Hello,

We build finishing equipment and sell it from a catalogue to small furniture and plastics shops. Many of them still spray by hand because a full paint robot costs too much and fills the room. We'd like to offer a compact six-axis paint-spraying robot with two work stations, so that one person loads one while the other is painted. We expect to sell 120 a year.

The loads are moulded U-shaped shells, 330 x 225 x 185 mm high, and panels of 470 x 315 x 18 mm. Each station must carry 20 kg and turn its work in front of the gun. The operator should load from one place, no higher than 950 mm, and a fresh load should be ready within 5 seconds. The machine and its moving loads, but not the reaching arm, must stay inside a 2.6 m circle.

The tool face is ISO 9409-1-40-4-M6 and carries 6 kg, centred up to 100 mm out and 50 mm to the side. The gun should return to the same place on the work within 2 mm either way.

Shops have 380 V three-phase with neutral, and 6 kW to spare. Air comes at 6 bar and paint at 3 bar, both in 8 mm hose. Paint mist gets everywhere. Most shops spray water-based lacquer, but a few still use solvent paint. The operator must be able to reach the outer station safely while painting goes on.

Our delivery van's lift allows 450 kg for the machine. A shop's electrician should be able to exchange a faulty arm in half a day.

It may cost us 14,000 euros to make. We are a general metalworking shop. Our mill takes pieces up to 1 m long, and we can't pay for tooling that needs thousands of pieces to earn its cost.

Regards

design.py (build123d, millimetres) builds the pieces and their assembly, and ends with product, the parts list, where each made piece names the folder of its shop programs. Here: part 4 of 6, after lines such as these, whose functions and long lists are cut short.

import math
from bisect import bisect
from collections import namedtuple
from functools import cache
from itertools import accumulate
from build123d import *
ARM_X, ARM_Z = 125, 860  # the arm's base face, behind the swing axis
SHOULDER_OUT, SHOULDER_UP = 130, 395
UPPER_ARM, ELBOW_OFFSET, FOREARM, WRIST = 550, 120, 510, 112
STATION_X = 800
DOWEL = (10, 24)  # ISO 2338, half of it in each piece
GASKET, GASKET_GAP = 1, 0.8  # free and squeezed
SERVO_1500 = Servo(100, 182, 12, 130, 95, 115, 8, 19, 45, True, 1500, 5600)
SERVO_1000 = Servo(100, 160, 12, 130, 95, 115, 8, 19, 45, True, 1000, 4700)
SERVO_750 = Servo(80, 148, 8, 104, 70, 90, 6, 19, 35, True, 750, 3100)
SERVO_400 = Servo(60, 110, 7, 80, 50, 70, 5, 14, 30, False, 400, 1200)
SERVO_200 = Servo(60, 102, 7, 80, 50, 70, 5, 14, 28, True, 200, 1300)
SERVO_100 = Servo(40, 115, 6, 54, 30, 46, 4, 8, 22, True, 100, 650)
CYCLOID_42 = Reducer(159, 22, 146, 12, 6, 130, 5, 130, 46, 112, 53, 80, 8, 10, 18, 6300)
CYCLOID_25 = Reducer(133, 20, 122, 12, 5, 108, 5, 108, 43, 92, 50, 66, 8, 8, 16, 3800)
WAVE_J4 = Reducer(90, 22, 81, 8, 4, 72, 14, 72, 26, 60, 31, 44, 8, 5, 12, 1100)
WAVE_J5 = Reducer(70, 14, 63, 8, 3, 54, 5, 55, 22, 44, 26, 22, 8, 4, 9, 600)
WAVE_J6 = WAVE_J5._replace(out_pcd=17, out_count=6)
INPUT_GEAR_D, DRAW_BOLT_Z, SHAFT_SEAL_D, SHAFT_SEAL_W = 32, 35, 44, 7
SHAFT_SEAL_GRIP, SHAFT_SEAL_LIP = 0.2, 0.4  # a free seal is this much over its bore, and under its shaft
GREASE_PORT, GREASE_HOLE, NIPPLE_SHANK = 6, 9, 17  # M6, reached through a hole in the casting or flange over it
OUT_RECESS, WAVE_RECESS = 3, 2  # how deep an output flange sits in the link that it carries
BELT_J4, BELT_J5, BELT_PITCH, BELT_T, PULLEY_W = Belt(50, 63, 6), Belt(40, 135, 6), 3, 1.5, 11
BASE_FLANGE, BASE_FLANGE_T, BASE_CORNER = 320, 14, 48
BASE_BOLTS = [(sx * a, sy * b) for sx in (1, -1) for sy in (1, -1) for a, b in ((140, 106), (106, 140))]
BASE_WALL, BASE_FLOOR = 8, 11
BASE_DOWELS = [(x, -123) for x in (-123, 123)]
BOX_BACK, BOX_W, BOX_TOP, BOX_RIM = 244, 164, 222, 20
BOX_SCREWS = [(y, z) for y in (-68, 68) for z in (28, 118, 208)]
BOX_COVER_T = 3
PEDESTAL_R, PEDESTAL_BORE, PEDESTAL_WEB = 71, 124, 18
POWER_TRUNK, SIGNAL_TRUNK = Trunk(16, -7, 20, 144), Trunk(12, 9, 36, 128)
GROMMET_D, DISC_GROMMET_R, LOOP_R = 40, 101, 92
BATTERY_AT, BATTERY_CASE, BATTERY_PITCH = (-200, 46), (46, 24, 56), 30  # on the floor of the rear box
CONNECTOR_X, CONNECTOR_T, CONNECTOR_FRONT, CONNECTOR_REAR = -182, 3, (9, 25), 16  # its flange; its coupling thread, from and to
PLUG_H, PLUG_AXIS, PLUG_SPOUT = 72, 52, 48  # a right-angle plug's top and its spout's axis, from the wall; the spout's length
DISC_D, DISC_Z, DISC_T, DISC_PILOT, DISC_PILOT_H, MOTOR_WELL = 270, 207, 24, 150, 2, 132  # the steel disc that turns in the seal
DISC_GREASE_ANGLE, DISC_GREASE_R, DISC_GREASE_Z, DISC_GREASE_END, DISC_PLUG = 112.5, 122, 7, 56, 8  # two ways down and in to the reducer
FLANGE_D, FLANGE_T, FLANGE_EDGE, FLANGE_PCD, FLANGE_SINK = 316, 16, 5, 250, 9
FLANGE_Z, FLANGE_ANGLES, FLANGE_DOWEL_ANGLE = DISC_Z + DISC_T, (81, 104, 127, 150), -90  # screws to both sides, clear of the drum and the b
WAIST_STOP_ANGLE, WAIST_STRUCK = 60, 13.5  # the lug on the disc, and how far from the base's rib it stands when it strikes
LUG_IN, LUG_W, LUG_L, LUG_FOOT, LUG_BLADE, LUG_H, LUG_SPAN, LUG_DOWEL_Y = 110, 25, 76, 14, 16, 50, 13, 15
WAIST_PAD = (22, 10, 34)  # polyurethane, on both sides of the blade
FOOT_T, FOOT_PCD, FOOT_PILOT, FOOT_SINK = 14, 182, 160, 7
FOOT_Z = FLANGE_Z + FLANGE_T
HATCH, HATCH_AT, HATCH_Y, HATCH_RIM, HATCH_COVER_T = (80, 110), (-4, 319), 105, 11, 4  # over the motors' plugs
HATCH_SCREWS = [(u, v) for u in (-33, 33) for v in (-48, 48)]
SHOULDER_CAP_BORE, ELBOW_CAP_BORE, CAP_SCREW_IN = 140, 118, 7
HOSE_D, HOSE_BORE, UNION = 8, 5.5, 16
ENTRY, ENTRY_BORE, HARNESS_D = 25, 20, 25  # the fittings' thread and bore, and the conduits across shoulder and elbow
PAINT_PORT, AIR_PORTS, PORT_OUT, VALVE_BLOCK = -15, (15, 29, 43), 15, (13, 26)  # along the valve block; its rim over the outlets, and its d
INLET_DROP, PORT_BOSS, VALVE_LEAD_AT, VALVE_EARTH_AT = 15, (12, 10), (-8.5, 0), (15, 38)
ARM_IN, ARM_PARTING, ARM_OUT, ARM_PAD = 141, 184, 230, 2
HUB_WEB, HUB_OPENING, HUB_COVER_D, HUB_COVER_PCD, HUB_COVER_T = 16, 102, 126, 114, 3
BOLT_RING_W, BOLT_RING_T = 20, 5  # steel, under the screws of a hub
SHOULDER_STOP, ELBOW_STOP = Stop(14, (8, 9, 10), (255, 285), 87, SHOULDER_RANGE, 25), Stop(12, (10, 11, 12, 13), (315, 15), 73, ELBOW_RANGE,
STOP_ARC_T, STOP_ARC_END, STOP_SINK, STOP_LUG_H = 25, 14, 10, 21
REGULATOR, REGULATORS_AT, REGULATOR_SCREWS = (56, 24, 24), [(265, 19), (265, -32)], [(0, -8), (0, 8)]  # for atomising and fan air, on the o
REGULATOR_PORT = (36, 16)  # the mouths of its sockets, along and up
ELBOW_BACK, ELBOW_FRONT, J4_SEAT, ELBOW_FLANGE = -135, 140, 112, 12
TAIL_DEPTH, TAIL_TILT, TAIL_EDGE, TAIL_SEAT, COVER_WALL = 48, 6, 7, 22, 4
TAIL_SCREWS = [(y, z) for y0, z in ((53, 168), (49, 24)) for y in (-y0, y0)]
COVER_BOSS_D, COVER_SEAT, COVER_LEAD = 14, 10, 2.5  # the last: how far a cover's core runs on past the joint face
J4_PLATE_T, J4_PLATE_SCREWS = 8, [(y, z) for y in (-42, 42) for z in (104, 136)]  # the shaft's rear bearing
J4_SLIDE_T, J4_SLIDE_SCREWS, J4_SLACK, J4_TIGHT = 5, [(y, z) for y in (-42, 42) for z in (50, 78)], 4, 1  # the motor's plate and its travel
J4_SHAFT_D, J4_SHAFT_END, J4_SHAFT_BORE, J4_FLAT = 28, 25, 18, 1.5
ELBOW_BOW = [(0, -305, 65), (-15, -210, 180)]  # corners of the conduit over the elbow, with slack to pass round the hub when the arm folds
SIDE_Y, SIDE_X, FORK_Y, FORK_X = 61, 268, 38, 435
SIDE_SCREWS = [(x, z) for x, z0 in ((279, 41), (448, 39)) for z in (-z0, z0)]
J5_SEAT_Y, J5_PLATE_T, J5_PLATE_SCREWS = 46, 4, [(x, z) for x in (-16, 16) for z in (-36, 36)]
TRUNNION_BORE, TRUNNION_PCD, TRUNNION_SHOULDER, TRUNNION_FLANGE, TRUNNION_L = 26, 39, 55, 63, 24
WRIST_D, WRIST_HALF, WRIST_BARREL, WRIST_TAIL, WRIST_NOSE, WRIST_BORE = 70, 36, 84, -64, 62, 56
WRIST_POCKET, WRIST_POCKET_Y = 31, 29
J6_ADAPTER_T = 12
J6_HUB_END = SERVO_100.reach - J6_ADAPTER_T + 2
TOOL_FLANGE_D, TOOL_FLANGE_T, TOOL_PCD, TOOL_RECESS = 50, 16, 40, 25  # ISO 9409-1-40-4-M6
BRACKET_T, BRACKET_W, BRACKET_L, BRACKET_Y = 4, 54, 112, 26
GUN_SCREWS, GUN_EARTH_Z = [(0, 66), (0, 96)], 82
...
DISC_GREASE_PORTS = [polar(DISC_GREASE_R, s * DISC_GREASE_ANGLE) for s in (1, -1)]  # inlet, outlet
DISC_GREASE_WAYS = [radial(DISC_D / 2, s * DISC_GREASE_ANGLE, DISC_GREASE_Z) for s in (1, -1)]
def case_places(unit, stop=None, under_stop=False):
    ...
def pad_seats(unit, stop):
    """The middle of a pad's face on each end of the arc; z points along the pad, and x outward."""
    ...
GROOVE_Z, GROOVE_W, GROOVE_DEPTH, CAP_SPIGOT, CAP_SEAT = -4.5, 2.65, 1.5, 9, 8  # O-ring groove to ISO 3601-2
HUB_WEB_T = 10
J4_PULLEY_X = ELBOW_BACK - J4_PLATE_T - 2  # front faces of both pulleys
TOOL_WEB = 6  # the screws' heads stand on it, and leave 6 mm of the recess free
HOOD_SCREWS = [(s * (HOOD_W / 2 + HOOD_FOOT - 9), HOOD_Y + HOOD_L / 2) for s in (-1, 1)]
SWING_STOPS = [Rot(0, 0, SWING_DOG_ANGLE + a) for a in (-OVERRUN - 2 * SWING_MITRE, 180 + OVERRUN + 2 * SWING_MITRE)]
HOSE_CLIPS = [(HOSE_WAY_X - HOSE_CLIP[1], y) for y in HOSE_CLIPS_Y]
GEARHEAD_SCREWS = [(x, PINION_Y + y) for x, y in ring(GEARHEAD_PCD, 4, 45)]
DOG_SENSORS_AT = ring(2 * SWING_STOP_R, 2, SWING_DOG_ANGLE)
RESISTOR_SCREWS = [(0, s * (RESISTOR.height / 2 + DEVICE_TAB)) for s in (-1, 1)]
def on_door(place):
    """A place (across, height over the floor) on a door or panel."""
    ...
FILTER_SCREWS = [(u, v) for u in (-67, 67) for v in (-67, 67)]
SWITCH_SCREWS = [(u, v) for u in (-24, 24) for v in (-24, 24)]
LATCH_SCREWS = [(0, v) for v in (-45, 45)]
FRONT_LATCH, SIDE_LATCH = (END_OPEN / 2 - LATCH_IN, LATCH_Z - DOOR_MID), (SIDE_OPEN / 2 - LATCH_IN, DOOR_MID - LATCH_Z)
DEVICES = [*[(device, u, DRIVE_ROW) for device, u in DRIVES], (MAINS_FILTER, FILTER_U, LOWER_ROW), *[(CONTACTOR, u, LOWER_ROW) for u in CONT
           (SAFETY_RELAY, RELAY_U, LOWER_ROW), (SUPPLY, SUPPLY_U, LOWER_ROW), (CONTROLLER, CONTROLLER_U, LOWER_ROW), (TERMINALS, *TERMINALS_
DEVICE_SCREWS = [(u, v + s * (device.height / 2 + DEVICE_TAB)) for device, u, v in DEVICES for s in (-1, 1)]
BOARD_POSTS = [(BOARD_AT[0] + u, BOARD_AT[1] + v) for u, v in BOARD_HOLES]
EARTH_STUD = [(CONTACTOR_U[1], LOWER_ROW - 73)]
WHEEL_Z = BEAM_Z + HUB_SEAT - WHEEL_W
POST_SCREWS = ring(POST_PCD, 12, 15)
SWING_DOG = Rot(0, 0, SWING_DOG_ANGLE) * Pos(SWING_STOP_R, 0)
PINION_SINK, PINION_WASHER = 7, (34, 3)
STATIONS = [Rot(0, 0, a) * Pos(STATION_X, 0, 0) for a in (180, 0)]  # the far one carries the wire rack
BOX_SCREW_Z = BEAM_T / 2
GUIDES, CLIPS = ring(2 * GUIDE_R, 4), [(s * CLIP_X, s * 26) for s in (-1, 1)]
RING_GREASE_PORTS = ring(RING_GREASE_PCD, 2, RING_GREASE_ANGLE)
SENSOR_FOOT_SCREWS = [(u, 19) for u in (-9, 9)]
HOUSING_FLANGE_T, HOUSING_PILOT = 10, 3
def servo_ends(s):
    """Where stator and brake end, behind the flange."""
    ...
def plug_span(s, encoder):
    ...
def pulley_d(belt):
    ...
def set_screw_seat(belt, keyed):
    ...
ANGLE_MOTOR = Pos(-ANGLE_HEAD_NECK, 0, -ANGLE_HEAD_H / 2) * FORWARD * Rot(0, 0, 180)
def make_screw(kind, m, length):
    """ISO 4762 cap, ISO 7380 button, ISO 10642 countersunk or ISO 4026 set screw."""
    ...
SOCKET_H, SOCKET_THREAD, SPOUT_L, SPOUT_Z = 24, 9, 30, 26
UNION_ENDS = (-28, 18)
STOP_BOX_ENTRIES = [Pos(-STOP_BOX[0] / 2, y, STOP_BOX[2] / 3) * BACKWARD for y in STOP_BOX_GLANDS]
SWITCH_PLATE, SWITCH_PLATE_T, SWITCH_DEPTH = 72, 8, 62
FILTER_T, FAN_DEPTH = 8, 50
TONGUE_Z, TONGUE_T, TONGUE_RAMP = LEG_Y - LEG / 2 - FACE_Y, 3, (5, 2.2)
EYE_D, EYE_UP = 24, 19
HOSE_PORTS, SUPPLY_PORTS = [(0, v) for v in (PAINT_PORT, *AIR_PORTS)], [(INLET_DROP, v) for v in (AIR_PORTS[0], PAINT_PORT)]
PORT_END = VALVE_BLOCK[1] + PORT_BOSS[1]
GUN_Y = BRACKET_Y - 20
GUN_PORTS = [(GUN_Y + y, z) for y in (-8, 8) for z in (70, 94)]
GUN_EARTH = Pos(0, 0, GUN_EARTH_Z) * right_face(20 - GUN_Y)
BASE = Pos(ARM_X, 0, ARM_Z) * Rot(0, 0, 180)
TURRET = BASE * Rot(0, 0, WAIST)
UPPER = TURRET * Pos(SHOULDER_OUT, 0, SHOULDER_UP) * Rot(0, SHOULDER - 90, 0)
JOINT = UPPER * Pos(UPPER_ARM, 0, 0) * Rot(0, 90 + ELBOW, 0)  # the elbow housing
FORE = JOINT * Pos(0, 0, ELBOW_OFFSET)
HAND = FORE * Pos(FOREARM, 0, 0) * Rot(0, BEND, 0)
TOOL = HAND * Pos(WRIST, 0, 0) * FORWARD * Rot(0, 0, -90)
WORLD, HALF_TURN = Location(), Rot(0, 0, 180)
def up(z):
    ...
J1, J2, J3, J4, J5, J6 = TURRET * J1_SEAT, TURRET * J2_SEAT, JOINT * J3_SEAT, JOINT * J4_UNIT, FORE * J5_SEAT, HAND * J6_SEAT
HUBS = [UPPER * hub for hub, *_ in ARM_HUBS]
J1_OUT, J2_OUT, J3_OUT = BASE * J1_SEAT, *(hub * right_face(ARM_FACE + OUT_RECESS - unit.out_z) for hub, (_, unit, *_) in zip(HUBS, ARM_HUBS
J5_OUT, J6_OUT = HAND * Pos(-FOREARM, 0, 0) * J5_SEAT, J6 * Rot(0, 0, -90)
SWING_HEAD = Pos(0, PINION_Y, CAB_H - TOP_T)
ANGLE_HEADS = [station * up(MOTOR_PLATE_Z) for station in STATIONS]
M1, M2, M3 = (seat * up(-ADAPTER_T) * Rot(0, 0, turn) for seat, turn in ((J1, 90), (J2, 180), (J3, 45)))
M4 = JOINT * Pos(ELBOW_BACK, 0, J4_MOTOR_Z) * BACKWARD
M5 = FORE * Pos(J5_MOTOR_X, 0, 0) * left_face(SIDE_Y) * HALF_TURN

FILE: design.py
M6 = J6_OUT * up(-J6_ADAPTER_T)
M7 = SWING_HEAD * up(-GEARHEAD_L)
M8, M9 = (head * ANGLE_MOTOR for head in ANGLE_HEADS)
J5_PULLEY_Y = SIDE_Y + J5_PLATE_T + 3
ROLL_PULLEY = FORE * Pos(J4_PULLEY_X, 0, 0) * BACKWARD * HALF_TURN
ROLL_MOTOR_PULLEY = M4 * up(ELBOW_BACK - J4_PULLEY_X)
BEND_PULLEY = FORE * Pos(FOREARM, 0, 0) * left_face(J5_PULLEY_Y)
BEND_MOTOR_PULLEY = M5 * up(J5_PULLEY_Y - SIDE_Y)
TAIL, REAR = JOINT * back_face(ELBOW_BACK), BASE * back_face(-BOX_BACK)
HUB_PADS = [hub * right_face(ARM_OUT + ARM_PAD) for hub in HUBS]
SIDES = [FORE, FORE * DOWN]
HATCH_FACE = TURRET * HATCH_SEAT
SOCKETS = [TURRET * TURRET_SOCKET, *(UPPER * face for face in ARM_SOCKETS), JOINT * ELBOW_SOCKET_SEAT]
EYES = [FORE * FOREARM_EYE_SEAT, *(UPPER * seat for seat in ARM_EYE_SEATS)]
VALVES = TURRET * HOSE_BLOCK_SEAT
PLUGS, COUPLINGS = ([Pos(*p) * Rot(0, 0, a) * FORWARD for p, a in places] for places in (PLUGS_AT, COUPLINGS_AT))
UNIONS = [Pos(*p, ARM_Z) for p in UNIONS_AT]
STAND = Pos(*STAND_AT)
STOP_STATION = STAND * up(STAND_FOOT_T + STAND_H + STAND_HEAD_T)
STOP_BOX_UNITS = [STOP_STATION * Pos(0, y, STOP_BOX[2]) for y in STOP_BOX_HOLES]
REGULATORS = [UPPER * seat for seat in REGULATOR_SEATS]
DISC, FLANGE = TURRET * up(DISC_Z), TURRET * up(FLANGE_Z)
LUG = DISC * Rot(0, 0, WAIST_STOP_ANGLE)
WAIST_PADS = [LUG * Pos(LUG_IN + LUG_W - WAIST_PAD[0] / 2, s * (LUG_BLADE + WAIST_PAD[1]) / 2, -LUG_H) for s in (-1, 1)]
SHOULDER_PADS, ELBOW_PADS = ([seat * up(unit.flange) * end for end in pad_seats(unit, stop)] for seat, (_, unit, _, stop) in zip((J2, J3), ARM_HUBS))
SWING_BLOCKS = [*(stop * Pos(SWING_STOP_R, 0, CAB_H) for stop in SWING_STOPS), SWING_DOG * up(WHEEL_Z) * DOWN]
SWING_PADS = [stop * Rot(0, 0, s * SWING_MITRE) * Pos((SWING_STOP_R - SWING_PAD / 2 * math.sin(math.radians(SWING_MITRE))) / math.cos(math.radians(SWING_MITRE)), 0, CAB_H)
              for stop, s in zip(SWING_STOPS, (1, -1))]
DOWELS = [frame * Pos(*p, -DOWEL[1] / 2) for frame, places in ((BASE, BASE_DOWELS[:1]), (LUG, LUG_DOWELS), (FLANGE, FLANGE_DOWEL)) for p in places]
DIAMOND_PIN = BASE * Pos(*BASE_DOWELS[1], -DOWEL[1] / 2)  # its lands stand square to the line to the base's round dowel
GREASE_INLETS, GREASE_OUTLETS = zip([FLANGE * Pos(*p) for p in DISC_GREASE_PORTS], *([seat * port for port in grease_ports(unit.od)] for seat, unit in ((J2, CYCLOID_42), (J3, CYCLOID_25))))
RING_NIPPLES = [Pos(*p, BEAM_Z + HUB_SEAT) for p in RING_GREASE_PORTS]
DOG_SENSORS = [Pos(*p, CAB_H + DOG_SENSOR_NUT[1]) for p in DOG_SENSORS_AT]
BRUSHES = [station * Pos(*p, BEAM_Z) * DOWN for station in STATIONS for p in BRUSH_AT]
GROMMET = DISC * Pos(-DISC_GROMMET_R, 0) * Rot(0, 0, -90)
TRUNKS = POWER_TRUNK, SIGNAL_TRUNK
TRANSIT_WAYS = [*[(p, CONDUIT_D) for p in RISERS_AT], *[(p, trunk.d) for p, trunk in zip(TRUNK_RISERS, TRUNKS)], (SENSOR_RISER, 4)]
SQUEEZED = up((GASKET_GAP - GASKET) / 2)  # a gasket is drawn at its free thickness
BATTERY = BASE * Pos(*BATTERY_AT, BASE_FLOOR)
CONNECTORS = [BASE * seat for seat in CONNECTOR_SEATS.values()]
ARM_PLUGS = [BASE * seat * Rot(0, 0, c.turn) for c, seat in CONNECTOR_SEATS.items()]
ARM_LUGS = [UPPER * ARM_EARTH * HALF_TURN, VALVES * Pos(*VALVE_EARTH_AT, VALVE_BLOCK[1]) * Rot(0, 0, -90), TOOL * GUN_EARTH]

CORNERS = [Rot(0, 0, a) * Pos(*((LEG_X, LEG_Y) if a % 180 == 0 else (LEG_Y, LEG_X))) for a in (0, 90, 180, 270)]
RAIL_Z = (FLOOR_GAP + RAIL / 2, OPEN_HIGH + RAIL / 2)
FRONT_DOOR = facing((0, -FACE_Y, DOOR_MID), (0, -1, 0), (1, 0, 0))
SIDE_DOOR = facing((FACE_X, 0, DOOR_MID), (1, 0, 0), (0, -1, 0))
BACK_PANEL = facing((0, FACE_Y, DOOR_MID), (0, 1, 0), (-1, 0, 0))
SIDE_PANEL = facing((-FACE_X, 0, DOOR_MID), (-1, 0, 0), (0, -1, 0))
UPRIGHT_X = RAIL / 2 - LEG_X - RAIL_R - 3
PLATE = facing((UPRIGHT_X + PLATE_T, 0, DOOR_MID), (1, 0, 0), (0, 1, 0))
BOARD = PLATE * Pos(*BOARD_AT, BOARD_UP)
BRAKING_RESISTOR = Pos(*RESISTOR_AT, CAB_H - TOP_T) * DOWN
FRONT_HINGES, SIDE_HINGES = ([leaf * Pos(HINGE_IN - opening / 2, s * HINGE_PITCH / 2, HINGE_OUT) for s in (-1, 1)] for leaf, opening in ((FRONT_DOOR, END_OPEN), (SIDE_DOOR, SIDE_OPEN)))
LATCHES = [FRONT_DOOR * Pos(*FRONT_LATCH), SIDE_DOOR * Pos(*SIDE_LATCH)]
PIVOTS = [latch * Pos(0, LATCH_PIVOT) for latch in LATCHES]
LAMP, BUTTON, SWITCH, INLET, *GLANDS = (FRONT_DOOR * Pos(*on_door(p)) for p in (LAMP_AT, BUTTON_AT, SWITCH_AT, FILTER_AT, *GLANDS_AT))
DOOR_STUDS = [FRONT_DOOR * Pos(*on_door(p), -SHEET) * DOWN for p in (DOOR_CLIP_AT, DOOR_EARTH_AT)]
FRAME_STUD = Pos(LEG / 2 - LEG_X, FRAME_EARTH_IN - LEG_Y, FRAME_EARTH_Z) * FORWARD
SIDE_STUDS = [Pos(SIDE_FRAME_EARTH[0], 0, SIDE_FRAME_EARTH[1]) * right_face(LEG / 2 - LEG_Y) * Rot(0, 0, 90), SIDE_DOOR * Pos(*SIDE_EARTH_AT, -SHEET) * DOWN]
EARTH_LUGS = [DOOR_STUDS[1] * up(STUD_FOOT), FRAME_STUD * up(STUD_FOOT) * HALF_TURN, *(stud * up(STUD_FOOT) for stud in SIDE_STUDS), PLATE * Pos(*EARTH_STUD[0]) * HALF_TURN]
FRONT_REBATE, SIDE_REBATE = (leaf * up(-DOOR_LIP - DOOR_SEAL_GAP) for leaf in (FRONT_DOOR, SIDE_DOOR))
DOOR_CLIP = DOOR_STUDS[0] * up(STUD_FOOT) * Rot(0, 0, -90)
OUTLET, *BACK_GLANDS = (BACK_PANEL * Pos(*on_door(p), SHEET) for p in (OUTLET_AT, *BACK_GLANDS_AT))
SHEET_NUTS = [face * Pos(*p, -SHEET) * DOWN for face, places in ((LATCHES[0], LATCH_SCREWS), (INLET, FILTER_SCREWS), (LATCHES[1], LATCH_SCREWS), (OUTLET, FILTER_SCREWS)) for p in places]
SENSOR_MOUNT = Pos(*SENSOR_AT, ARM_Z - MOUNT_T)
SENSOR = SENSOR_MOUNT * right_face(-SENSOR_SHEET) * Pos(0, -12) * Rot(0, 180, 0)
BOXES = [station * Pos((BOX_IN + BOX_OUT) / 2, 0, STATION_BOX_TOP) for station in STATIONS]
STRIP_IN = BOX_SHEET + (BOX_STRIP[0] - SHAFT_SEAL_GRIP) / 2  # pressed lightly against the wall
BOX_STRIPS = [station * Pos(x, 0, BEAM_TOP) for station in STATIONS for x in (BOX_IN + STRIP_IN, BOX_OUT - STRIP_IN)]
BOX_RINGS = [station * up(STATION_BOX_TOP - BOX_SHEET - BOX_RING[1]) for station in STATIONS]
BOX_GLANDS = [station * Pos(BOX_IN, 0, CONDUIT_Z) * BACKWARD for station in STATIONS]
TABS = [[station * Rot(0, 0, a) * Pos((RACK_W if a % 180 else RACK_L) / 2 + 0.5, 0, CROSS_TOP) for a in (0, 90, 180, 270)] for station in STATIONS]
RIM_TOP = CROSS_TOP + RIM_ROD
CLIP_SEATS = [Rot(0, 0, a) * Pos(*CLIPS[1], BEAM_TOP) for a in (180, 0)]

# ======== Screws: kind, size, length, the body that carries them, and the seats of their heads
# Those on the arm, beam and stations go in with medium thread locker, which also seals the holes into the grease rooms; it isn't listed as a join

Fixing = namedtuple("Fixing", "kind m length body seats")
SCREW_KINDS = {"cap": ("Cap screw", "ISO4762"), "button": ("Button screw", "ISO7380"), "sunk": ("Countersunk screw", "ISO10642"), "set": ("Set screw", "ISO4026")}


def fix(kind, m, length, body, face, places=CENTRE):
    return Fixing(kind, m, length, body, [f * Pos(*p) for f in (face if isinstance(face, list) else [face]) for p in places])


def flipped(places):
    """The same places, seen from the other side."""
    return [(x, -y) for x, y in places]


def motor_screws(servo, length, body, motor):
    return fix("cap", servo.m, length, body, motor * up(-servo.flange) * DOWN, ring(servo.pcd, 4, 45))


def output_places(unit):
    return ring(unit.out_pcd, unit.out_count)


def pulley_screw(pulley, belt, bore, body, keyed=True):
    return fix("set", 4, 10, body, pulley * set_screw_seat(belt, keyed) * up(bore / 2 - J4_FLAT * (not keyed) + 10 - pulley_d(belt) / 2))


FIXINGS = {
    "front latch": fix("button", 4, 8, "front door", LATCHES[0] * up(3), LATCH_SCREWS),
    "side latch": fix("button", 4, 8, "side door", LATCHES[1] * up(3), LATCH_SCREWS),
    "front tongue": fix("button", 5, 8, "front latch", PIVOTS[0] * up(TONGUE_Z - TONGUE_T) * DOWN),
    "side tongue": fix("button", 5, 8, "side latch", PIVOTS[1] * up(TONGUE_Z - TONGUE_T) * DOWN),
    "switch": fix("cap", 4, 12, "front door", SWITCH * up(SWITCH_PLATE_T - 4.5), SWITCH_SCREWS),
    "inlet": fix("cap", 4, 8, "front door", INLET * up(FILTER_T - 4.5), FILTER_SCREWS),
    "outlet": fix("cap", 4, 8, "frame", OUTLET * up(FILTER_T - 4.5), FILTER_SCREWS),
    "devices": fix("button", 4, 6, "frame", PLATE * up(2), DEVICE_SCREWS),
    "board": fix("cap", 3, 6, "frame", PLATE * up(BOARD_UP + BOARD_T), BOARD_POSTS),
    "earth": fix("button", 5, 12, "frame", PLATE * up(-PLATE_T) * DOWN, flipped(EARTH_STUD)),
    "plate": fix("button", 6, 10, "frame", PLATE, PLATE_SCREWS),
    "resistor": fix("button", 4, 8, "frame", BRAKING_RESISTOR * up(2), RESISTOR_SCREWS),
    "stop box": fix("cap", 5, 12, "frame", STOP_STATION * up(-STAND_HEAD_T) * DOWN, STOP_BOX_SCREWS),
    "post": fix("cap", 8, 25, "frame", up(CAB_H + POST_SINK) * DOWN, POST_SCREWS),
    "ring": fix("cap", 8, 65, "frame", up(CAB_H + POST_FLANGE_T + RING_H - 9), ring(RING_IN_PCD, 12, 15)),
    "swing stops": fix("cap", 10, 25, "frame", [seat * up(SWING_BLOCK[1] - SWING_BLOCK_SINK) for seat in SWING_BLOCKS[:2]], SWING_BLOCK_SCREWS),
    "hose clips": fix("cap", 5, 12, "frame", up(CAB_H + 2), HOSE_CLIPS),
    "gearhead": fix("cap", 8, 30, "frame", up(CAB_H), GEARHEAD_SCREWS),
    "swing motor": motor_screws(SERVO_1000, 25, "frame", M7),
    "pinion": fix("button", 8, 16, "pinion", Pos(0, PINION_Y, PINION_Z + PINION_W - PINION_SINK + PINION_WASHER[1])),
    "hood": fix("cap", 5, 12, "frame", up(CAB_H + SHEET), HOOD_SCREWS),
    "wheel": fix("cap", 8, 30, "beam", up(BEAM_TOP), ring(HUB_OUTER_PCD, HUB_OUTER_COUNT)),
    "swing dog": fix("cap", 10, 25, "beam", SWING_BLOCKS[2] * up(SWING_BLOCK[1] - SWING_BLOCK_SINK), SWING_BLOCK_SCREWS),
    "hub": fix("cap", 8, 30, "beam", up(BEAM_TOP), ring(HUB_INNER_PCD, HUB_INNER_COUNT, 11.25)),
    "guides": fix("cap", 8, 40, "beam", up(BEAM_TOP + GUIDE_H), GUIDES),
    "clips": fix("cap", 5, 12, "beam", up(BEAM_TOP + 2), CLIPS),
    "mount": fix("cap", 8, 25, "frame", up(ARM_Z - 9), POST_SCREWS),
    "sensor bracket": fix("cap", 5, 12, "frame", SENSOR_MOUNT * up(-SENSOR_SHEET) * DOWN, flipped(SENSOR_FOOT_SCREWS)),
    "sensor": fix("cap", 3, 14, "frame", SENSOR * up(11), SENSOR_SCREWS),
    "base": fix("cap", 12, 30, "frame", BASE * up(BASE_FLANGE_T - 1), BASE_BOLTS),
    "battery": fix("cap", 4, 12, "frame", BASE * up(5) * DOWN, flipped(BATTERY_SCREWS)),
    **{f"connector {n}": fix("cap", c.m, 8, "frame", BASE * seat * up(CONNECTOR_T), connector_screws(c)) for n, (c, seat) in enumerate(CONNECTOR_SEATS.items(), 1)},
    "rear cover": fix("button", 4, 10, "frame", REAR * up(GASKET_GAP + BOX_COVER_T), BOX_SCREWS),
    "J1 output": fix("cap", 10, 35, "frame", J1_OUT * up(CYCLOID_42.out_z + PEDESTAL_WEB), output_places(CYCLOID_42)),
    "J1 case": fix("cap", 6, 35, "turret", J1 * up(CYCLOID_42.flange), case_places(CYCLOID_42)),
    "J1 gear": fix("cap", 6, 20, "waist rotor", J1 * up(DRAW_BOLT_Z)),
    "J2 gear": fix("cap", 6, 20, "shoulder rotor", J2 * up(DRAW_BOLT_Z)),
    "J3 gear": fix("cap", 6, 30, "elbow rotor", J3 * up(DRAW_BOLT_Z)),
    "J6 generator": fix("cap", 3, 8, "flange rotor", J6 * up(J6_HUB_END)),
    "J1 motor": motor_screws(SERVO_1000, 20, "turret", M1),
    "flange": fix("cap", 8, 20, "turret", FLANGE * up(FLANGE_T - FLANGE_SINK), FLANGE_SCREWS),
    "spare": fix("cap", 8, 12, "turret", FLANGE * up(FLANGE_T), SPARE_SCREWS),
    "lug": fix("cap", 8, 25, "turret", FLANGE * up(-FLANGE_SINK), LUG_SCREWS),
    "turret": fix("cap", 6, 20, "turret", FLANGE * up(FOOT_SINK) * DOWN, FOOT_SCREWS),
    "hatch": fix("button", 4, 10, "turret", HATCH_FACE * up(GASKET_GAP + HATCH_COVER_T), HATCH_SCREWS),
    **{f"{body} earth": fix("button", 5, 8, body, lug * up(EARTH_LUG_T)) for body, lug in zip(("upper arm", "turret", "tool"), ARM_LUGS)},
    "valves": fix("cap", 8, 20, "turret", VALVES * up(9)),
    "J2 motor": motor_screws(SERVO_1500, 20, "turret", M2),
    "J2 case": fix("cap", 6, 45, "turret", J2 * up(CYCLOID_42.flange), case_places(CYCLOID_42, SHOULDER_STOP)),
    "J2 stop": fix("cap", 6, 60, "turret", J2 * up(CYCLOID_42.flange + STOP_ARC_T - STOP_SINK), case_places(CYCLOID_42, SHOULDER_STOP, True)),
    "grease ways": fix("set", DISC_PLUG, 8, "turret", [DISC * port * up(-0.1) for port in DISC_GREASE_WAYS]),
    **{f"J{n} grease": fix("set", GREASE_PORT, 6, body, port * up(-0.5)) for n, body, port in zip((1, 2, 3), ("turret", "turret", "elbow"), GREASE_OUTLETS)},
    "shoulder cap": fix("cap", 4, 16, "turret", TURRET * SHOULDER_CAP * up(CAP_SEAT), ring(SHOULDER_CAP_BORE + 2 * CAP_SCREW_IN, 4, 45)),
    "J2 output": fix("cap", 10, 35, "upper arm", HUBS[0] * right_face(HUB_SCREW_Y + BOLT_RING_T), output_places(CYCLOID_42)),
    "J3 output": fix("cap", 8, 35, "upper arm", HUBS[1] * right_face(HUB_SCREW_Y + BOLT_RING_T), output_places(CYCLOID_25)),
    "hub covers": fix("button", 4, 10, "upper arm", [pad * up(GASKET_GAP + HUB_COVER_T) for pad in HUB_PADS], ring(HUB_COVER_PCD, 4, 45)),
    "regulators": fix("cap", 4, 30, "upper arm", [seat * up(REGULATOR[2]) for seat in REGULATORS], REGULATOR_SCREWS),
    "J3 motor": motor_screws(SERVO_750, 16, "elbow", M3),
    "J3 case": fix("cap", 5, 40, "elbow", J3 * up(CYCLOID_25.flange), case_places(CYCLOID_25, ELBOW_STOP)),
    "J3 stop": fix("cap", 5, 55, "elbow", J3 * up(CYCLOID_25.flange + STOP_ARC_T - STOP_SINK), case_places(CYCLOID_25, ELBOW_STOP, True)),
    "elbow cap": fix("cap", 4, 16, "elbow", JOINT * ELBOW_CAP * up(CAP_SEAT), ring(ELBOW_CAP_BORE + 2 * CAP_SCREW_IN, 4, 45)),
    "J4 case": fix("cap", 4, 30, "elbow", J4 * up(WAVE_J4.flange), case_places(WAVE_J4)),
    "J4 motor": motor_screws(SERVO_200, 12, "elbow", M4),
    "J4 slide": fix("cap", 5, 12, "elbow", TAIL * up(J4_SLIDE_T), J4_SLIDE_SCREWS),
    "J4 plate": fix("cap", 4, 14, "elbow", TAIL * up(J4_PLATE_T), J4_PLATE_SCREWS),
    "J4 pulley": pulley_screw(ROLL_PULLEY, BELT_J4, J4_SHAFT_END, "roll input", keyed=False),
    "J4 motor pulley": pulley_screw(ROLL_MOTOR_PULLEY, BELT_J4, SERVO_200.shaft, "roll rotor"),
    "elbow cover": fix("cap", 4, 30, "elbow", TAIL * up(GASKET_GAP + TAIL_SEAT), TAIL_SCREWS),
    "J4 output": fix("cap", 5, 20, "forearm", J4 * up(WAVE_J4.out_z + HUB_WEB_T), output_places(WAVE_J4)),
    "neck": fix("sunk", 6, 20, "forearm", [FORE * face for face in NECK_SCREWS]),
    "J5 case": fix("cap", 3, 20, "forearm", J5 * DOWN, case_places(WAVE_J5)),
    "J5 motor": motor_screws(SERVO_100, 10, "forearm", M5),
    "J5 plate": fix("cap", 4, 10, "forearm", M5 * up(J5_PLATE_T), J5_PLATE_SCREWS),
    "J5 pulley": pulley_screw(BEND_PULLEY, BELT_J5, SERVO_100.shaft, "bend input"),
    "J5 motor pulley": pulley_screw(BEND_MOTOR_PULLEY, BELT_J5, SERVO_100.shaft, "bend rotor"),
    "left cover": fix("cap", 4, 16, "forearm", SIDES[0] * left_face(COVER_Y + COVER_SEAT), SIDE_SCREWS),
    "right cover": fix("cap", 4, 16, "forearm", SIDES[1] * left_face(COVER_Y + COVER_SEAT), SIDE_SCREWS),
    "J5 output": fix("cap", 4, 12, "wrist", HAND * right_face(-WRIST_POCKET_Y), output_places(WAVE_J5)),
    "trunnion": fix("cap", 4, 30, "wrist", HAND * right_face(WRIST_HALF - WAVE_RECESS + TRUNNION_L), ring(TRUNNION_PCD, 4, 45)),
    "J6 motor": motor_screws(SERVO_100, 12, "wrist", M6),
    "J6 case": fix("cap", 3, 30, "wrist", J6 * up(WAVE_J6.flange), case_places(WAVE_J6)),
    "J6 output": fix("cap", 4, 12, "tool", TOOL * up(TOOL_WEB - TOOL_FLANGE_T), output_places(WAVE_J6)),
    "bracket": fix("cap", 6, 10, "tool", TOOL * up(BRACKET_T), ring(TOOL_PCD, 4, 45)),
    "gun": fix("button", 6, 12, "tool", TOOL * left_face(BRACKET_Y + BRACKET_T), flipped(GUN_SCREWS)),
}
for n, (station, head, motor, tabs) in enumerate(zip(STATIONS, ANGLE_HEADS, (M8, M9), TABS), 1):
    FIXINGS |= {
        f"housing {n}": fix("cap", 6, 30, "beam", station * up(HOUSING_Z + HOUSING_FLANGE_T), ring(ANGLE_HEAD_PCD, 4, 45)),
        f"station motor {n}": motor_screws(SERVO_400, 16, "beam", motor),
        f"pillar tops {n}": fix("cap", 8, 20, "beam", station * up(HOUSING_Z), PILLARS),
        f"pillar feet {n}": fix("cap", 8, 25, "beam", station * up(BEAM_Z) * DOWN, PILLARS),
        f"box left {n}": fix("button", 4, 8, "beam", station * up(BEAM_Z + BOX_SCREW_Z) * left_face(BEAM_W / 2 + BOX_SHEET), [(x, 0) for x in STATION_BOX_SCREWS]),
        f"box right {n}": fix("button", 4, 8, "beam", station * up(BEAM_Z + BOX_SCREW_Z) * right_face(BEAM_W / 2 + BOX_SHEET), [(x, 0) for x in STATION_BOX_SCREWS]),
        f"cross {n}": fix("button", 8, 20, f"station {n}", station * up(CROSS_TOP), ring(SPINDLE_PCD, 4, 45)),
        f"tabs {n}": fix("button", 6, 20, f"station {n}", [tab * up(TAB_T) for tab in tabs], [(TAB_HOLE, 0)]),
    }


def screw_name(kind, m, length):
    return f"{SCREW_KINDS[kind][0]} M{m}x{length}"


def screws(*size):
    """All placed screws of one size."""
    return [seat * make_screw(*size) for f in FIXINGS.values() if f[:3] == size for seat in f.seats]


def screw_copies(name):
    fixing, names = FIXINGS[name], list(FIXINGS)
    before = sum(len(FIXINGS[k].seats) for k in names[:names.index(name)] if FIXINGS[k][:3] == fixing[:3])
    return copies(screw_name(*fixing[:3]), before + 1, before + len(fixing.seats))


def copies(piece, first, last=None):
    return [f"{piece}-{k}" for k in range(first, (last or first) + 1)]


def at(places, piece):
    return [place * piece for place in places]

def spot(frame, *point):
    """A point of that frame, in the product's."""
    return tuple((frame * Pos(*point)).position) if point else tuple(frame.position)


def way(frame, *direction):
    """A direction of that frame (its z, if none is given), in the product's."""
    return tuple((frame * Pos(*(direction or (0, 0, 1)))).position - frame.position)


# ======== Cables and hoses

def via(body, frame, *points):
    """Corners of a cable's way, in a frame that this body carries."""
    return [(body, Vector(spot(frame, *point))) for point in points]


def cable(d, *legs, finish="black rubber", bend=3.6):
    """Straight runs from corner to corner; each corner is rounded to that many diameters, or as far as its runs allow."""
    corners = [corner for leg in legs for corner in leg]
    runs = [b - a for (_, a), (_, b) in zip(corners, corners[1:])]
    ways = [run.normalized() for run in runs]
    halves = [math.radians(a.get_angle(b)) / 2 for a, b in zip(ways, ways[1:])]
    wanted = [0, *(bend * d * math.tan(half) for half in halves), 0]
    room = [min(1, run.length / max(a + b, 1)) for run, a, b in zip(runs, wanted, wanted[1:])]
    stations = [(*corners[0], ways[0])]
    for k, half in enumerate(halves):
        (body, corner), a, b, lead = corners[k + 1], ways[k], ways[k + 1], wanted[k + 1] * min(room[k:k + 2])
        crest = [(body, corner + (b - a).normalized() * lead * math.tan(half / 2), (a + b).normalized())] * (half > 0.4)
        stations += [(body, corner - a * lead, a), *crest, (body, corner + b * lead, b)]
    stations.append((*corners[-1], ways[-1]))
    kept = [s for s, after in zip(stations, stations[1:]) if (after[1] - s[1]).length > d / 4] + stations[-1:]
    return {"d": d, "finish": finish, "through": [[body, tuple(point), tuple(heading)] for body, point, heading in kept]}


def beside(corners, distance, angle):
    """The same way for one strand of a bundle."""
    points, side, strand = [point for _, point in corners], None, []
    for (body, point), before, after in zip(corners, points[:1] + points, points[1:] + points[-1:]):
        heading = sum((run.normalized() for run in (point - before, after - point) if run.length), Vector()).normalized()
        side = Plane(point, z_dir=heading).x_dir.rotate(Axis((0, 0, 0), heading), angle) if side is None else (side - heading * side.dot(heading)).normalized()
        strand.append((body, point + side * distance))
    return strand


def front(index, du=0, dv=0):
    """A terminal on the front of a device."""
    device, u, v = DEVICES[index]
    return u + du, v + dv, device.depth


def landing(terminal, height):
    """The last two corners of a cable that ends on the electrical plate."""
    return via("frame", PLATE, (*terminal[:2], height), terminal)


def jumper(d, a, b, finish="black rubber", over=0):
    height = max(a[2], b[2], over) + 3.7 * d
    return cable(d, landing(a, height)[::-1], landing(b, height), finish=finish)


def past_motor(d, a, b, finish, height):
    """To the swing's drive, round the plate's notch and under the motor."""
    low = PLATE_NOTCH[1] - d / 2
    return cable(d, landing(a, height)[::-1], via("frame", PLATE, *[(a[0], low, height)] * (a[1] > low), (b[0], low, height)), landing(b, height), finish=finish)


def drive_link(k, d, du, dv, finish):
    """A lead that is looped from a drive to the next."""
    a, b = front(k, du, dv), front(k + 1, -du, dv)
    return past_motor(d, a, b, finish, b[2] + 3.7 * d) if k + 1 == SWING_DRIVE else jumper(d, a, b, finish)


def door_lead(d, terminal, start, depth, across, out, *corners):
    """From the back of something on the front door through the door's clip, and in a loop past the hinge."""
    (x, z), y = start, depth - FACE_Y
    return cable(d, via("front door", WORLD, (x, y, z), (x, y + max(4 * d, 30), z), *corners), via("front door", DOOR_CLIP, *[(s, across - CLAMP_OUT, CLAMP_D / 2 + 1.5 + out) for s in (45, -80)]),
                 via("frame", WORLD, (0, 2 * across - 325, 175 + 2 * out), *[(55 + 3 * out, 2 * across - 290, 270)] * (d < MAINS_D)), landing(terminal, 255 if d < MAINS_D else 305))


SHOULDER_DRIVE, STATION_DRIVES, SWING_DRIVE, FILTER_AT_PLATE, K1, K2, BREAKER, RELAY, PSU, CPU, STRIP, CELL = 0, (6, 7), 8, *range(len(DRIVES), len(DEVICES))
POWER, SIGNAL, LOW_VOLTS, EARTH = "orange rubber", "grey rubber", "blue rubber", "green rubber"
BOARD_PLUGS = {"supply": (-55, 30), "inputs": (10, 30), "release": (55, 30), "outputs": (0, -30), "windings": (-30, -10)}
BOARD_TERMINALS = {name: (BOARD_AT[0] + u, BOARD_AT[1] + v, BOARD_UP + BOARD_T) for name, (u, v) in BOARD_PLUGS.items()}
(MAINS_X, MAINS_Z), (PENDANT_X, PENDANT_Z) = GLANDS_AT
SWITCH_BACK = SHEET + SWITCH_DEPTH


def safety_lead(gland, terminal, *outside):
    """From the floor through the back panel to the safety relay or the terminal strip."""
    x, z = -BACK_GLANDS_AT[gland][0], BACK_GLANDS_AT[gland][1]
    return cable(CONTROL_D, *outside, via("frame", WORLD, (x, FACE_Y + 150, CONTROL_D / 2), (x, FACE_Y + 70, z), (x, FACE_Y - 70, z), (70 + 10 * gland, 260, z)), landing(terminal, 290 + 10 * gland), bend=5)


def stand_lead(n):
    """From a gland of the operator's box down its stand, and over the floor round the back of the cell."""
    entry, lies = STOP_STATION * STOP_BOX_ENTRIES[n], CONTROL_D / 2
    out, behind = 75 + 20 * n, 1200 - 15 * n
    x, y, _ = spot(entry, 0, 0, out)
    return via("frame", entry, (0, 0, 20), (0, 0, out)) + via("frame", WORLD, (x, y, lies), (x - 90, behind, lies), (-BACK_GLANDS_AT[2 * n][0], behind, lies))


CABINET_CABLES = [
    cable(MAINS_D, via("frame", PLUGS[0], (0, 0, 0), (0, 0, -40)), via("frame", WORLD, (-355, -722, MAINS_D / 2), (-320, -590, MAINS_D / 2), (-210, -525, 110)),
          via("front door", WORLD, (MAINS_X, -495, MAINS_Z), (MAINS_X, -352, MAINS_Z), (-110, -345, 320), (SWITCH_AT[0], -295, 330),
              (SWITCH_AT[0], -295, SWITCH_AT[1] - 16), (SWITCH_AT[0], SWITCH_BACK - FACE_Y, SWITCH_AT[1] - 16)), bend=5),
    cable(CONTROL_D, via("frame", PLUGS[1], (0, 0, 0), (0, 0, -30)), via("frame", WORLD, (-104, -597, 4), (-190, -510, 4), (-185, -490, 90)),
          via("front door", WORLD, (PENDANT_X, -484, PENDANT_Z), (PENDANT_X, -365, PENDANT_Z), (-100, -340, PENDANT_Z)), via("frame", WORLD, (0, -250, 150)), landing(front(RELAY, -12, -42), 200), bend=6),
    safety_lead(0, front(RELAY, -12, 20), stand_lead(0)), safety_lead(2, front(STRIP, 50, -12), stand_lead(1)),
    safety_lead(1, front(RELAY, 0, 30), via("frame", PLUGS[2], (0, 0, 0), (0, 0, -30)), via("frame", WORLD, (-270, 810, 4), (-95, 730, 4))),
    door_lead(MAINS_D, front(FILTER_AT_PLATE, 0, 40), (SWITCH_AT[0], SWITCH_AT[1] + 16), SWITCH_BACK, 0, 3.9, (-40, -335, 495)),
    door_lead(4, front(CPU, -18, 45), LAMP_AT, 45, 5.3, -4.4, (-70, -365, 490)), door_lead(4, front(CPU, -8, 45), BUTTON_AT, 45, -5.3, -4.4, (-112, -365, 495)),
    door_lead(4, front(PSU, -15, 45), (FILTER_AT[0] - 54, FILTER_AT[1] + 54), FAN_DEPTH, 0, -6.9, (-60, -350, 480)),
    cable(4, landing(front(FILTER_AT_PLATE, 0, -55), 115)[::-1], via("frame", EARTH_LUGS[1], (EARTH_LUG_L - 2, 2, 40), (EARTH_LUG_L - 2, 2, EARTH_LUG_T)), finish=EARTH),
    cable(4, via("frame", EARTH_LUGS[1], (EARTH_LUG_L + 1, -2, EARTH_LUG_T), (EARTH_LUG_L + 1, -2, 25)), via("frame", WORLD, (-195, -350, 250)), via("front door", EARTH_LUGS[0], (EARTH_LUG_L, 0, 70), (EARTH_LUG_L, 0, EARTH_LUG_T)), finish=EARTH),
    cable(4, via("frame", EARTH_LUGS[2], (EARTH_LUG_L, 0, EARTH_LUG_T), (EARTH_LUG_L, 0, 90)), via("side door", EARTH_LUGS[3], (EARTH_LUG_L, 0, 70), (EARTH_LUG_L, 0, EARTH_LUG_T)), finish=EARTH),
    jumper(MAINS_D, front(FILTER_AT_PLATE, -12, -30), front(K1, 8, 26), POWER), jumper(MAINS_D, front(K1, -12, -26), front(K2, 10, 26), POWER), jumper(MAINS_D, front(K2, -10, -26), front(BREAKER, 10, -30), POWER),
    *[jumper(9, front(BREAKER, 18 * k - 27, 32), front(drives[0], -20, 0), POWER, 162) for k, drives in enumerate(PHASES)],
    *[drive_link(k, 9, -8, 62 - 20 * (k % 2), POWER) for drives in PHASES for k in drives[:-1]],
    jumper(6, front(FILTER_AT_PLATE, 14, -42), front(BREAKER, 27, -30), POWER, 130), jumper(6, front(BREAKER, 27, 15), front(PSU, 0, 32), POWER, 124),
    jumper(4, front(FILTER_AT_PLATE, 12, -55), (EARTH_STUD[0][0] - EARTH_LUG_L, EARTH_STUD[0][1], EARTH_LUG_T), EARTH, 100),
    jumper(4, front(CPU, 0, 55), front(0, -10, 20), SIGNAL, 185), *[drive_link(k, 4, 10, 20, SIGNAL) for k in range(len(DRIVES) - 1)],
    jumper(3, front(PSU, 15, 52), front(0, -10, -16), LOW_VOLTS, 180), *[drive_link(k, 3, 15, -16, LOW_VOLTS) for k in range(len(DRIVES) - 1)],
    cable(4, via("frame", PLATE, (DRIVES[SHOULDER_DRIVE][1], 160, 60), (DRIVES[SHOULDER_DRIVE][1], 178, 60), (120, 178, 60)), via("frame", WORLD, (RESISTOR_AT[0], 120, DOOR_MID + 178)),
          via("frame", BRAKING_RESISTOR, (0, 55, RESISTOR.depth + 45), (0, 55, RESISTOR.depth)), finish=POWER),
    jumper(3, front(PSU, 15, 20), front(CPU, -15, 20), LOW_VOLTS), jumper(4, front(PSU, -15, 5), front(RELAY, 14, 5), LOW_VOLTS), jumper(5, front(RELAY, 14, -42), front(CPU, -15, -45), SIGNAL),
    jumper(4, front(RELAY, -14, -5), front(K2, 14, -5), LOW_VOLTS), jumper(4, front(RELAY, -14, -14), front(K1, 14, -14), LOW_VOLTS),
    *[jumper(4, front(RELAY, 14, 30 - 12 * n), front(k, 0, -32), SIGNAL, 150) for n, k in enumerate(STATION_DRIVES)], past_motor(4, front(RELAY, 14, -8), front(SWING_DRIVE, 24, -32), SIGNAL, 200),
    *[cable(4, via("frame", sensor, (0, 0, -DOG_SENSOR[1]), (0, 0, -DOG_SENSOR[1] - 16)), via("frame", PLATE, (RELAY_U + du, 190, out)), landing(front(RELAY, du, 42), out), finish=SIGNAL)
      for sensor, du, out in zip(DOG_SENSORS, (-8, 8), (195, 205))],
    jumper(4, front(PSU, -15, -20), front(K1, -14, 6), LOW_VOLTS, 130), jumper(4, front(K1, 2, 6), front(K2, -2, 6), LOW_VOLTS),
    jumper(4, front(K2, 14, -30), BOARD_TERMINALS["supply"], LOW_VOLTS, 130), jumper(5, front(CPU, 18, 10), BOARD_TERMINALS["inputs"], LOW_VOLTS),
    jumper(4, front(PSU, 15, -50), front(STRIP, -54, -36), LOW_VOLTS), jumper(4, front(STRIP, 56, 4), BOARD_TERMINALS["release"], LOW_VOLTS),
    jumper(8, BOARD_TERMINALS["outputs"], front(STRIP, 56, -26), LOW_VOLTS), jumper(8, BOARD_TERMINALS["windings"], front(STRIP, 30, 12), POWER, 110),
    *[jumper(2, front(CELL, -14, dv), front(STRIP, 56, 18 + dv), colour) for dv, colour in ((4, "red rubber"), (-4, "black rubber"))],
    *[jumper(9, front(k, 0, -50), front(STRIP, 13 * k - 58, 38), over=150) for k in range(SWING_DRIVE)],
    past_motor(3, front(STRIP, 50, 38), front(SWING_DRIVE, 24, -62), LOW_VOLTS, 210),
    *[cable(d, landing(front(SWING_DRIVE, du, -50), 335)[::-1], via("frame", M7, (110, 0, z), (0.62 * SERVO_1000.frame, 0, z)))
      for d, du, z in ((8, -12, sum(plug_span(SERVO_1000, False)) / 2), (5, 12, sum(plug_span(SERVO_1000, True)) / 2))],
    cable(4, landing(front(STRIP, 56, -40), 320)[::-1], via("frame", M7, *[(out, 0, sum(servo_ends(SERVO_1000)) / 2) for out in (96, SERVO_1000.frame / 2)]), finish=LOW_VOLTS),
    cable(4, landing(front(CPU, 18, -30), 202)[::-1], via("frame", WORLD, (*SENSOR_RISER, 400), (*SENSOR_RISER, POST_WINDOW_Z + 25), (120, 0, POST_WINDOW_Z + 25), (200, -54, 800)),
          via("frame", SENSOR, (40, -26, 5), (10, -26, 5))),
]


def riser(du, place, z):
    """From the terminal strip through the top plate's seal, and up the post."""
    return landing(front(STRIP, du, -20), 235)[::-1] + via("frame", WORLD, (*place, 470), (*place, z))


CONDUIT_LIES = BEAM_TOP + CONDUIT_D / 2 + 1.5


def conduit_end(n, *corners):
    return via("beam", STATIONS[n], *corners, (CLIP_X + 25 - STATION_X, 0, CONDUIT_LIES), (BOX_IN - 40, 0, CONDUIT_Z), (BOX_IN - 20, 0, CONDUIT_Z))


def plug(body, motor, s, encoder, lead, into=0):
    """The last two corners of a lead that goes straight into a motor's plug."""
    return via(body, motor, *[(0.62 * s.frame + out, 0, sum(plug_span(s, encoder)) / 2) for out in (lead, -into)])


STATION_CABLES = [
    cable(CONDUIT_D, riser(-46, RISERS_AT[0], POST_WINDOW_Z), via("frame", WORLD, (184, -28, POST_WINDOW_Z), (125, -240, 738)), via("beam", WORLD, (-120, -150, 730)), conduit_end(0, (270 - STATION_X, 0, CONDUIT_LIES))),
    cable(CONDUIT_D, riser(26, RISERS_AT[1], 780), via("frame", WORLD, (RISERS_AT[1][0], 245, 780)), via("beam", WORLD, (170, 205, 770), (245, 35, 745)), conduit_end(1, (345 - STATION_X, 0, CONDUIT_LIES))),
    *[lead for station, motor in zip(STATIONS, (M8, M9)) for lead in (
        cable(6, via("beam", station, (BOX_IN + 10, 5, CONDUIT_Z), (BOX_IN + 33, 5, CONDUIT_Z), (BOX_IN + 33, 14, 772)), plug("beam", motor, SERVO_400, False, 24, 3)),
        cable(5, via("beam", station, (BOX_IN + 10, -5, CONDUIT_Z), (BOX_IN + 32, -5, CONDUIT_Z)), via("beam", motor, (32, 0, -133), (32, 0, plug_span(SERVO_400, True)[0]))))],
]


def trough(body, radius, height, *angles):
    return via(body, BASE, *[(*polar(radius, angle), height) for angle in angles])


def socket_end(body, n, lead, du=0, dv=0):
    """The first two corners of a lead that leaves a conduit through its fitting."""
    return via(body, SOCKETS[n], (du, dv, SOCKET_H), (du, dv, -SOCKET_THREAD - lead))


def conduit_mouth(body, n, lead):
    return via(body, SOCKETS[n], (0, 0, SOCKET_H), (0, 0, SOCKET_H + lead))


def wrist_lead(d, u, v, *legs):
    """From the elbow's fitting over the roll motor's plate, and back through the guard tube."""
    return cable(d, socket_end("elbow", 3, 22 + 2 * u, 1.6 * u, 1.6 * v + 2), via("elbow", FORE, (-105, u, 40 - v), (-173 + v, u, 40 - v), (-173 + v, u, v)), via("forearm", FORE, (200, u, v)), *legs, bend=3.2)


LOOP_ANGLE, BREAKOUT_Z = 52, FOOT_Z + 3


def flexing_trunk(trunk, *start):
    """From its socket down to the base's floor, up in a rolling loop on the pedestal, back under the disc and through its grommet."""
    rise, middle = (trunk.high - trunk.low) / 2, (trunk.high + trunk.low) / 2
    loop = [trough("frame" if a < 90 else "turret", LOOP_R + 2, middle - rise * math.cos(math.radians(a)), LOOP_ANGLE - math.degrees(rise / LOOP_R) * math.sin(math.radians(a))) for a in range(0, 181, 30)]
    return cable(trunk.d, *start, trough("frame", LOOP_R + 4, trunk.low, 98, 74), *loop, trough("turret", LOOP_R + 4, trunk.high, 76, 100), via("turret", TURRET, (*polar(LOOP_R + 8, 130), trunk.high)),
                 via("turret", GROMMET, (trunk.offset, 0, trunk.high - DISC_Z), (trunk.offset, 0, BREAKOUT_Z - DISC_Z)), bend=5)


def breakout(x, y, z):
    """The first two corners of a lead that rises from the trunks' ends."""
    return via("turret", TURRET, (x - DISC_GROMMET_R, y, BREAKOUT_Z), (x - DISC_GROMMET_R, y, z))


def strands(*legs):
    """The leads of the four outer motors, brakes and encoders, side by side."""
    return [cable(7, beside([corner for leg in legs for corner in leg], 5, 45 + 90 * k)) for k in range(4)]


def plug_end(n, lead):
    """The last two corners of a trunk from the cabinet, which ends in a plug outside the base."""
    return via("frame", ARM_PLUGS[n], (0, -PLUG_SPOUT - lead, PLUG_AXIS), (0, -PLUG_SPOUT, PLUG_AXIS))


def socket_back(n, lead, du=0, dv=0):
    return via("frame", CONNECTORS[n], (du, dv, -CONNECTOR_REAR), (du, dv, -CONNECTOR_REAR - lead))


TRUNK_Z = POST_WINDOW_Z + 11  # where they leave the post
ARM_CABLES = [
    cable(POWER_TRUNK.d, riser(-20, TRUNK_RISERS[0], TRUNK_Z), via("frame", WORLD, (130, 20, TRUNK_Z), (215, 70, 800)), plug_end(0, 67)),
    cable(SIGNAL_TRUNK.d, riser(-2, TRUNK_RISERS[1], TRUNK_Z), via("frame", WORLD, (120, 52, TRUNK_Z), (165, 100, 800), (220, 185, 800), (220, 185, 905)), plug_end(1, 35)),
    flexing_trunk(POWER_TRUNK, socket_back(0, 62), via("frame", BASE, (-92, 3, 32), (*polar(98, 126), POWER_TRUNK.low))),
    flexing_trunk(SIGNAL_TRUNK, socket_back(1, 48), via("frame", BASE, (-112, -2, 75), (*polar(98, 132), 42))),
    *[cable(2, via("frame", BATTERY, (u, 0, BATTERY_CASE[2]), (u, 0, 146)), socket_back(1, 25, u - 6, 12)[::-1], finish=colour) for u, colour in ((-6, "red rubber"), (6, "black rubber"))],
    cable(8, breakout(-4, 0, 296), via("turret", TURRET, (-62, -62, 300), (-30, -84, 280)), via("turret", M1, *[(0.56 * SERVO_1000.frame, y, sum(plug_span(SERVO_1000, False)) / 2) for y in (0.12 * SERVO_1000.frame,)])),
    cable(5, breakout(0, -12, 305), via("turret", TURRET, (-60, -52, 335), (-42, -70, 368)), via("turret", M1, (0.56 * SERVO_1000.frame, 0.12 * SERVO_1000.frame, sum(plug_span(SERVO_1000, True)) / 2))),
    cable(8, breakout(4, 2, 312), via("turret", TURRET, (-58, -56, 318), (0, -84, 325), (73, -50, 332), (73, -18, 345), (73, -18, SHOULDER_UP - 12))),
    cable(5, breakout(4, -8, 318), via("turret", TURRET, (-56, 56, 325), (0, 80, 335), (73, 62, 352), (73, 96, 360), (73, 96, SHOULDER_UP - 12))),
    *strands(breakout(0, 3, 290), via("turret", TURRET, (-60, 58, 290), (0, 84, 284), (62, 60, 278), (82, 14, 278)), socket_end("turret", 0, 23)[::-1]),
    cable(4, breakout(-6, 10, 306), via("turret", TURRET, (-58, 58, 308), (0, 82, 304), (58, 58, 298)), via("turret", VALVES, *[(*VALVE_LEAD_AT, z) for z in (-30, 0)])),
    cable(HARNESS_D, conduit_mouth("turret", 0, 75), via("turret", TURRET, (235, -325, 225)), via("upper arm", TURRET, (425, -325, 205)), conduit_mouth("upper arm", 1, 135)[::-1], bend=5),
    *strands(socket_end("upper arm", 1, 48), socket_end("upper arm", 2, 36)[::-1]),
    cable(3, socket_end("upper arm", 2, 30), via("upper arm", ARM_LUGS[0], (EARTH_LUG_L, 0, 36), (EARTH_LUG_L, 0, EARTH_LUG_T)), finish=EARTH),
    cable(HARNESS_D, via("upper arm", SOCKETS[2], (SPOUT_L, 0, SPOUT_Z), (SPOUT_L + 35, 0, SPOUT_Z)), via("elbow", JOINT, *ELBOW_BOW), conduit_mouth("elbow", 3, 30)[::-1], bend=5),
    cable(6, socket_end("elbow", 3, 22, 6, -3), via("elbow", JOINT, (25, -30, 100)), plug("elbow", M3, SERVO_750, False, 0)[:1]),
    cable(5, socket_end("elbow", 3, 22, 2, -6.5), via("elbow", JOINT, (-15, -28, 88), (22, 12, 72)), via("elbow", M3, (45, 0, plug_span(SERVO_750, True)[1]))),
    *[cable(5, socket_end("elbow", 3, 20, du, dv), via("elbow", M4, *[(34, y, sum(plug_span(SERVO_200, encoder)) / 2) for y in (-32, -0.12 * SERVO_200.frame)])) for du, dv, encoder in ((-6, -4, False), (-2.5, -6.5, True))],
    wrist_lead(4, 2.5, 2.5, via("forearm", FORE, (300, 29, 0)), plug("forearm", M5, SERVO_100, False, 0)[:1]),
    wrist_lead(4, 2.5, -2.5, via("forearm", FORE, (300, -40, 0)), plug("forearm", M5, SERVO_100, True, 20)),
    *[wrist_lead(3.5, -2.5, v, via("forearm", FORE, (290, -30, v), (335, -76, v), (FOREARM, -76, v)), via("wrist", HAND, (v, -23, 0)), via("wrist", M6, (23, 0, end)))
      for v, end in ((2.5, plug_span(SERVO_100, False)[0]), (-2.5, plug_span(SERVO_100, True)[1]))],
]

HOSE_WAY = [*via("tool", FORE, (480, -190, -195)), *via("forearm", FORE, (410, -355, -185), (400, -345, -75), (400, -200, -25), (370, -100, 75)), *via("forearm", EYES[0], (70, 0, EYE_UP), (-50, 0, EYE_UP)),
            *via("elbow", JOINT, (70, -150, 215), (-10, -300, 200)), *via("upper arm", UPPER, (490, -320, 0)), *via("upper arm", EYES[2], (40, 0, EYE_UP), (-14, 0, EYE_UP)),
            *via("upper arm", EYES[1], (14, 0, EYE_UP), (-70, 0, EYE_UP)), *via("turret", TURRET, (170, -265, 150), (300, -150, 160), (300, -20, 270))]
BETWEEN_EYES, REGULATED = 12, {1: REGULATORS[0], 3: REGULATORS[1]}  # where that way is parted for the regulators; atomising and fan air among the four hoses


def gun_hose(k):
    """From the gun to the valve block: in one length for paint and trigger air, or in two with a regulator between them."""
    start, strand, end = via("tool", TOOL, (38, *GUN_PORTS[k]), (85, *GUN_PORTS[k])), beside(HOSE_WAY, 6, 90 * (k + 1)), via("turret", VALVES, (*HOSE_PORTS[k], 110), (*HOSE_PORTS[k], PORT_END))
    lengths = [start + strand + end]
    if k in REGULATED:
        reach, height = REGULATOR_PORT
        outlet, inlet = (via("upper arm", REGULATED[k], (s * reach, 0, height), (s * (reach + 12), 0, height)) for s in (1, -1))
        lengths = [start + strand[:BETWEEN_EYES] + outlet[::-1], inlet + strand[BETWEEN_EYES:] + end]
    return [cable(HOSE_D, corners, finish="#dcdccf plastic", bend=8) for corners in lengths]


HOSES = [hose for k in range(len(GUN_PORTS)) for hose in gun_hose(k)]
GUN_EARTH_WIRE = cable(3, via("tool", ARM_LUGS[2], (EARTH_LUG_L, 0, EARTH_LUG_T), (EARTH_LUG_L, 0, 20)), via("tool", TOOL, (85, GUN_Y, GUN_EARTH_Z)), HOSE_WAY,
                       via("turret", ARM_LUGS[1], (EARTH_LUG_L, 0, 84), (EARTH_LUG_L, 0, EARTH_LUG_T)), finish=EARTH, bend=21)


def supply_hose(n, finish, *floor):
    """From the floor up the outside of the cabinet, across its top, under the post's flange and up the post to its union."""
    side, lies, union = (HOSE_D + 0.5) * (0.5 - n), CAB_H + HOSE_D / 2, UNIONS_AT[n]
    x, way_in = HOSE_WAY_X - side, Rot(0, 0, HOSE_WAY_ANGLE)
    turn = (way_in * Pos(0, side)).position.X
    return cable(HOSE_D, via("frame", COUPLINGS[n], (0, 0, 0), (0, 0, -30)), via("frame", WORLD, *[(*p, HOSE_D / 2) for p in floor], (x, CAB_D / 2 + 45, HOSE_D / 2), (x, CAB_D / 2 + 45, lies + 6.5), (x, HOSE_CLIPS_Y[0] - 15, lies + 6.5)),
                 via("frame", way_in, ((x - turn) / math.cos(math.radians(HOSE_WAY_ANGLE)), side, lies), (30, side, lies), (37, side, lies + 70)),
                 via("frame", WORLD, (*union, 740), (*union, ARM_Z + UNION_ENDS[0])), finish=finish, bend=4.5)


def waist_hose(n):
    """In the open from its union to the valve block, with slack for the waist's whole turn."""
    out = 14 * n
    return cable(HOSE_D, via("frame", UNIONS[n], (0, 0, UNION_ENDS[1]), (0, 0, 75 - out)), via("frame", BASE, (195, -200 - out, 65 - out)), via("turret", BASE, (-40 - 2 * out, -260 - out, 75 - out), (130, -200 - out, 200)),
                 via("turret", VALVES, (*SUPPLY_PORTS[n], 85 + out), (*SUPPLY_PORTS[n], PORT_END)), finish="#dcdccf plastic", bend=6)
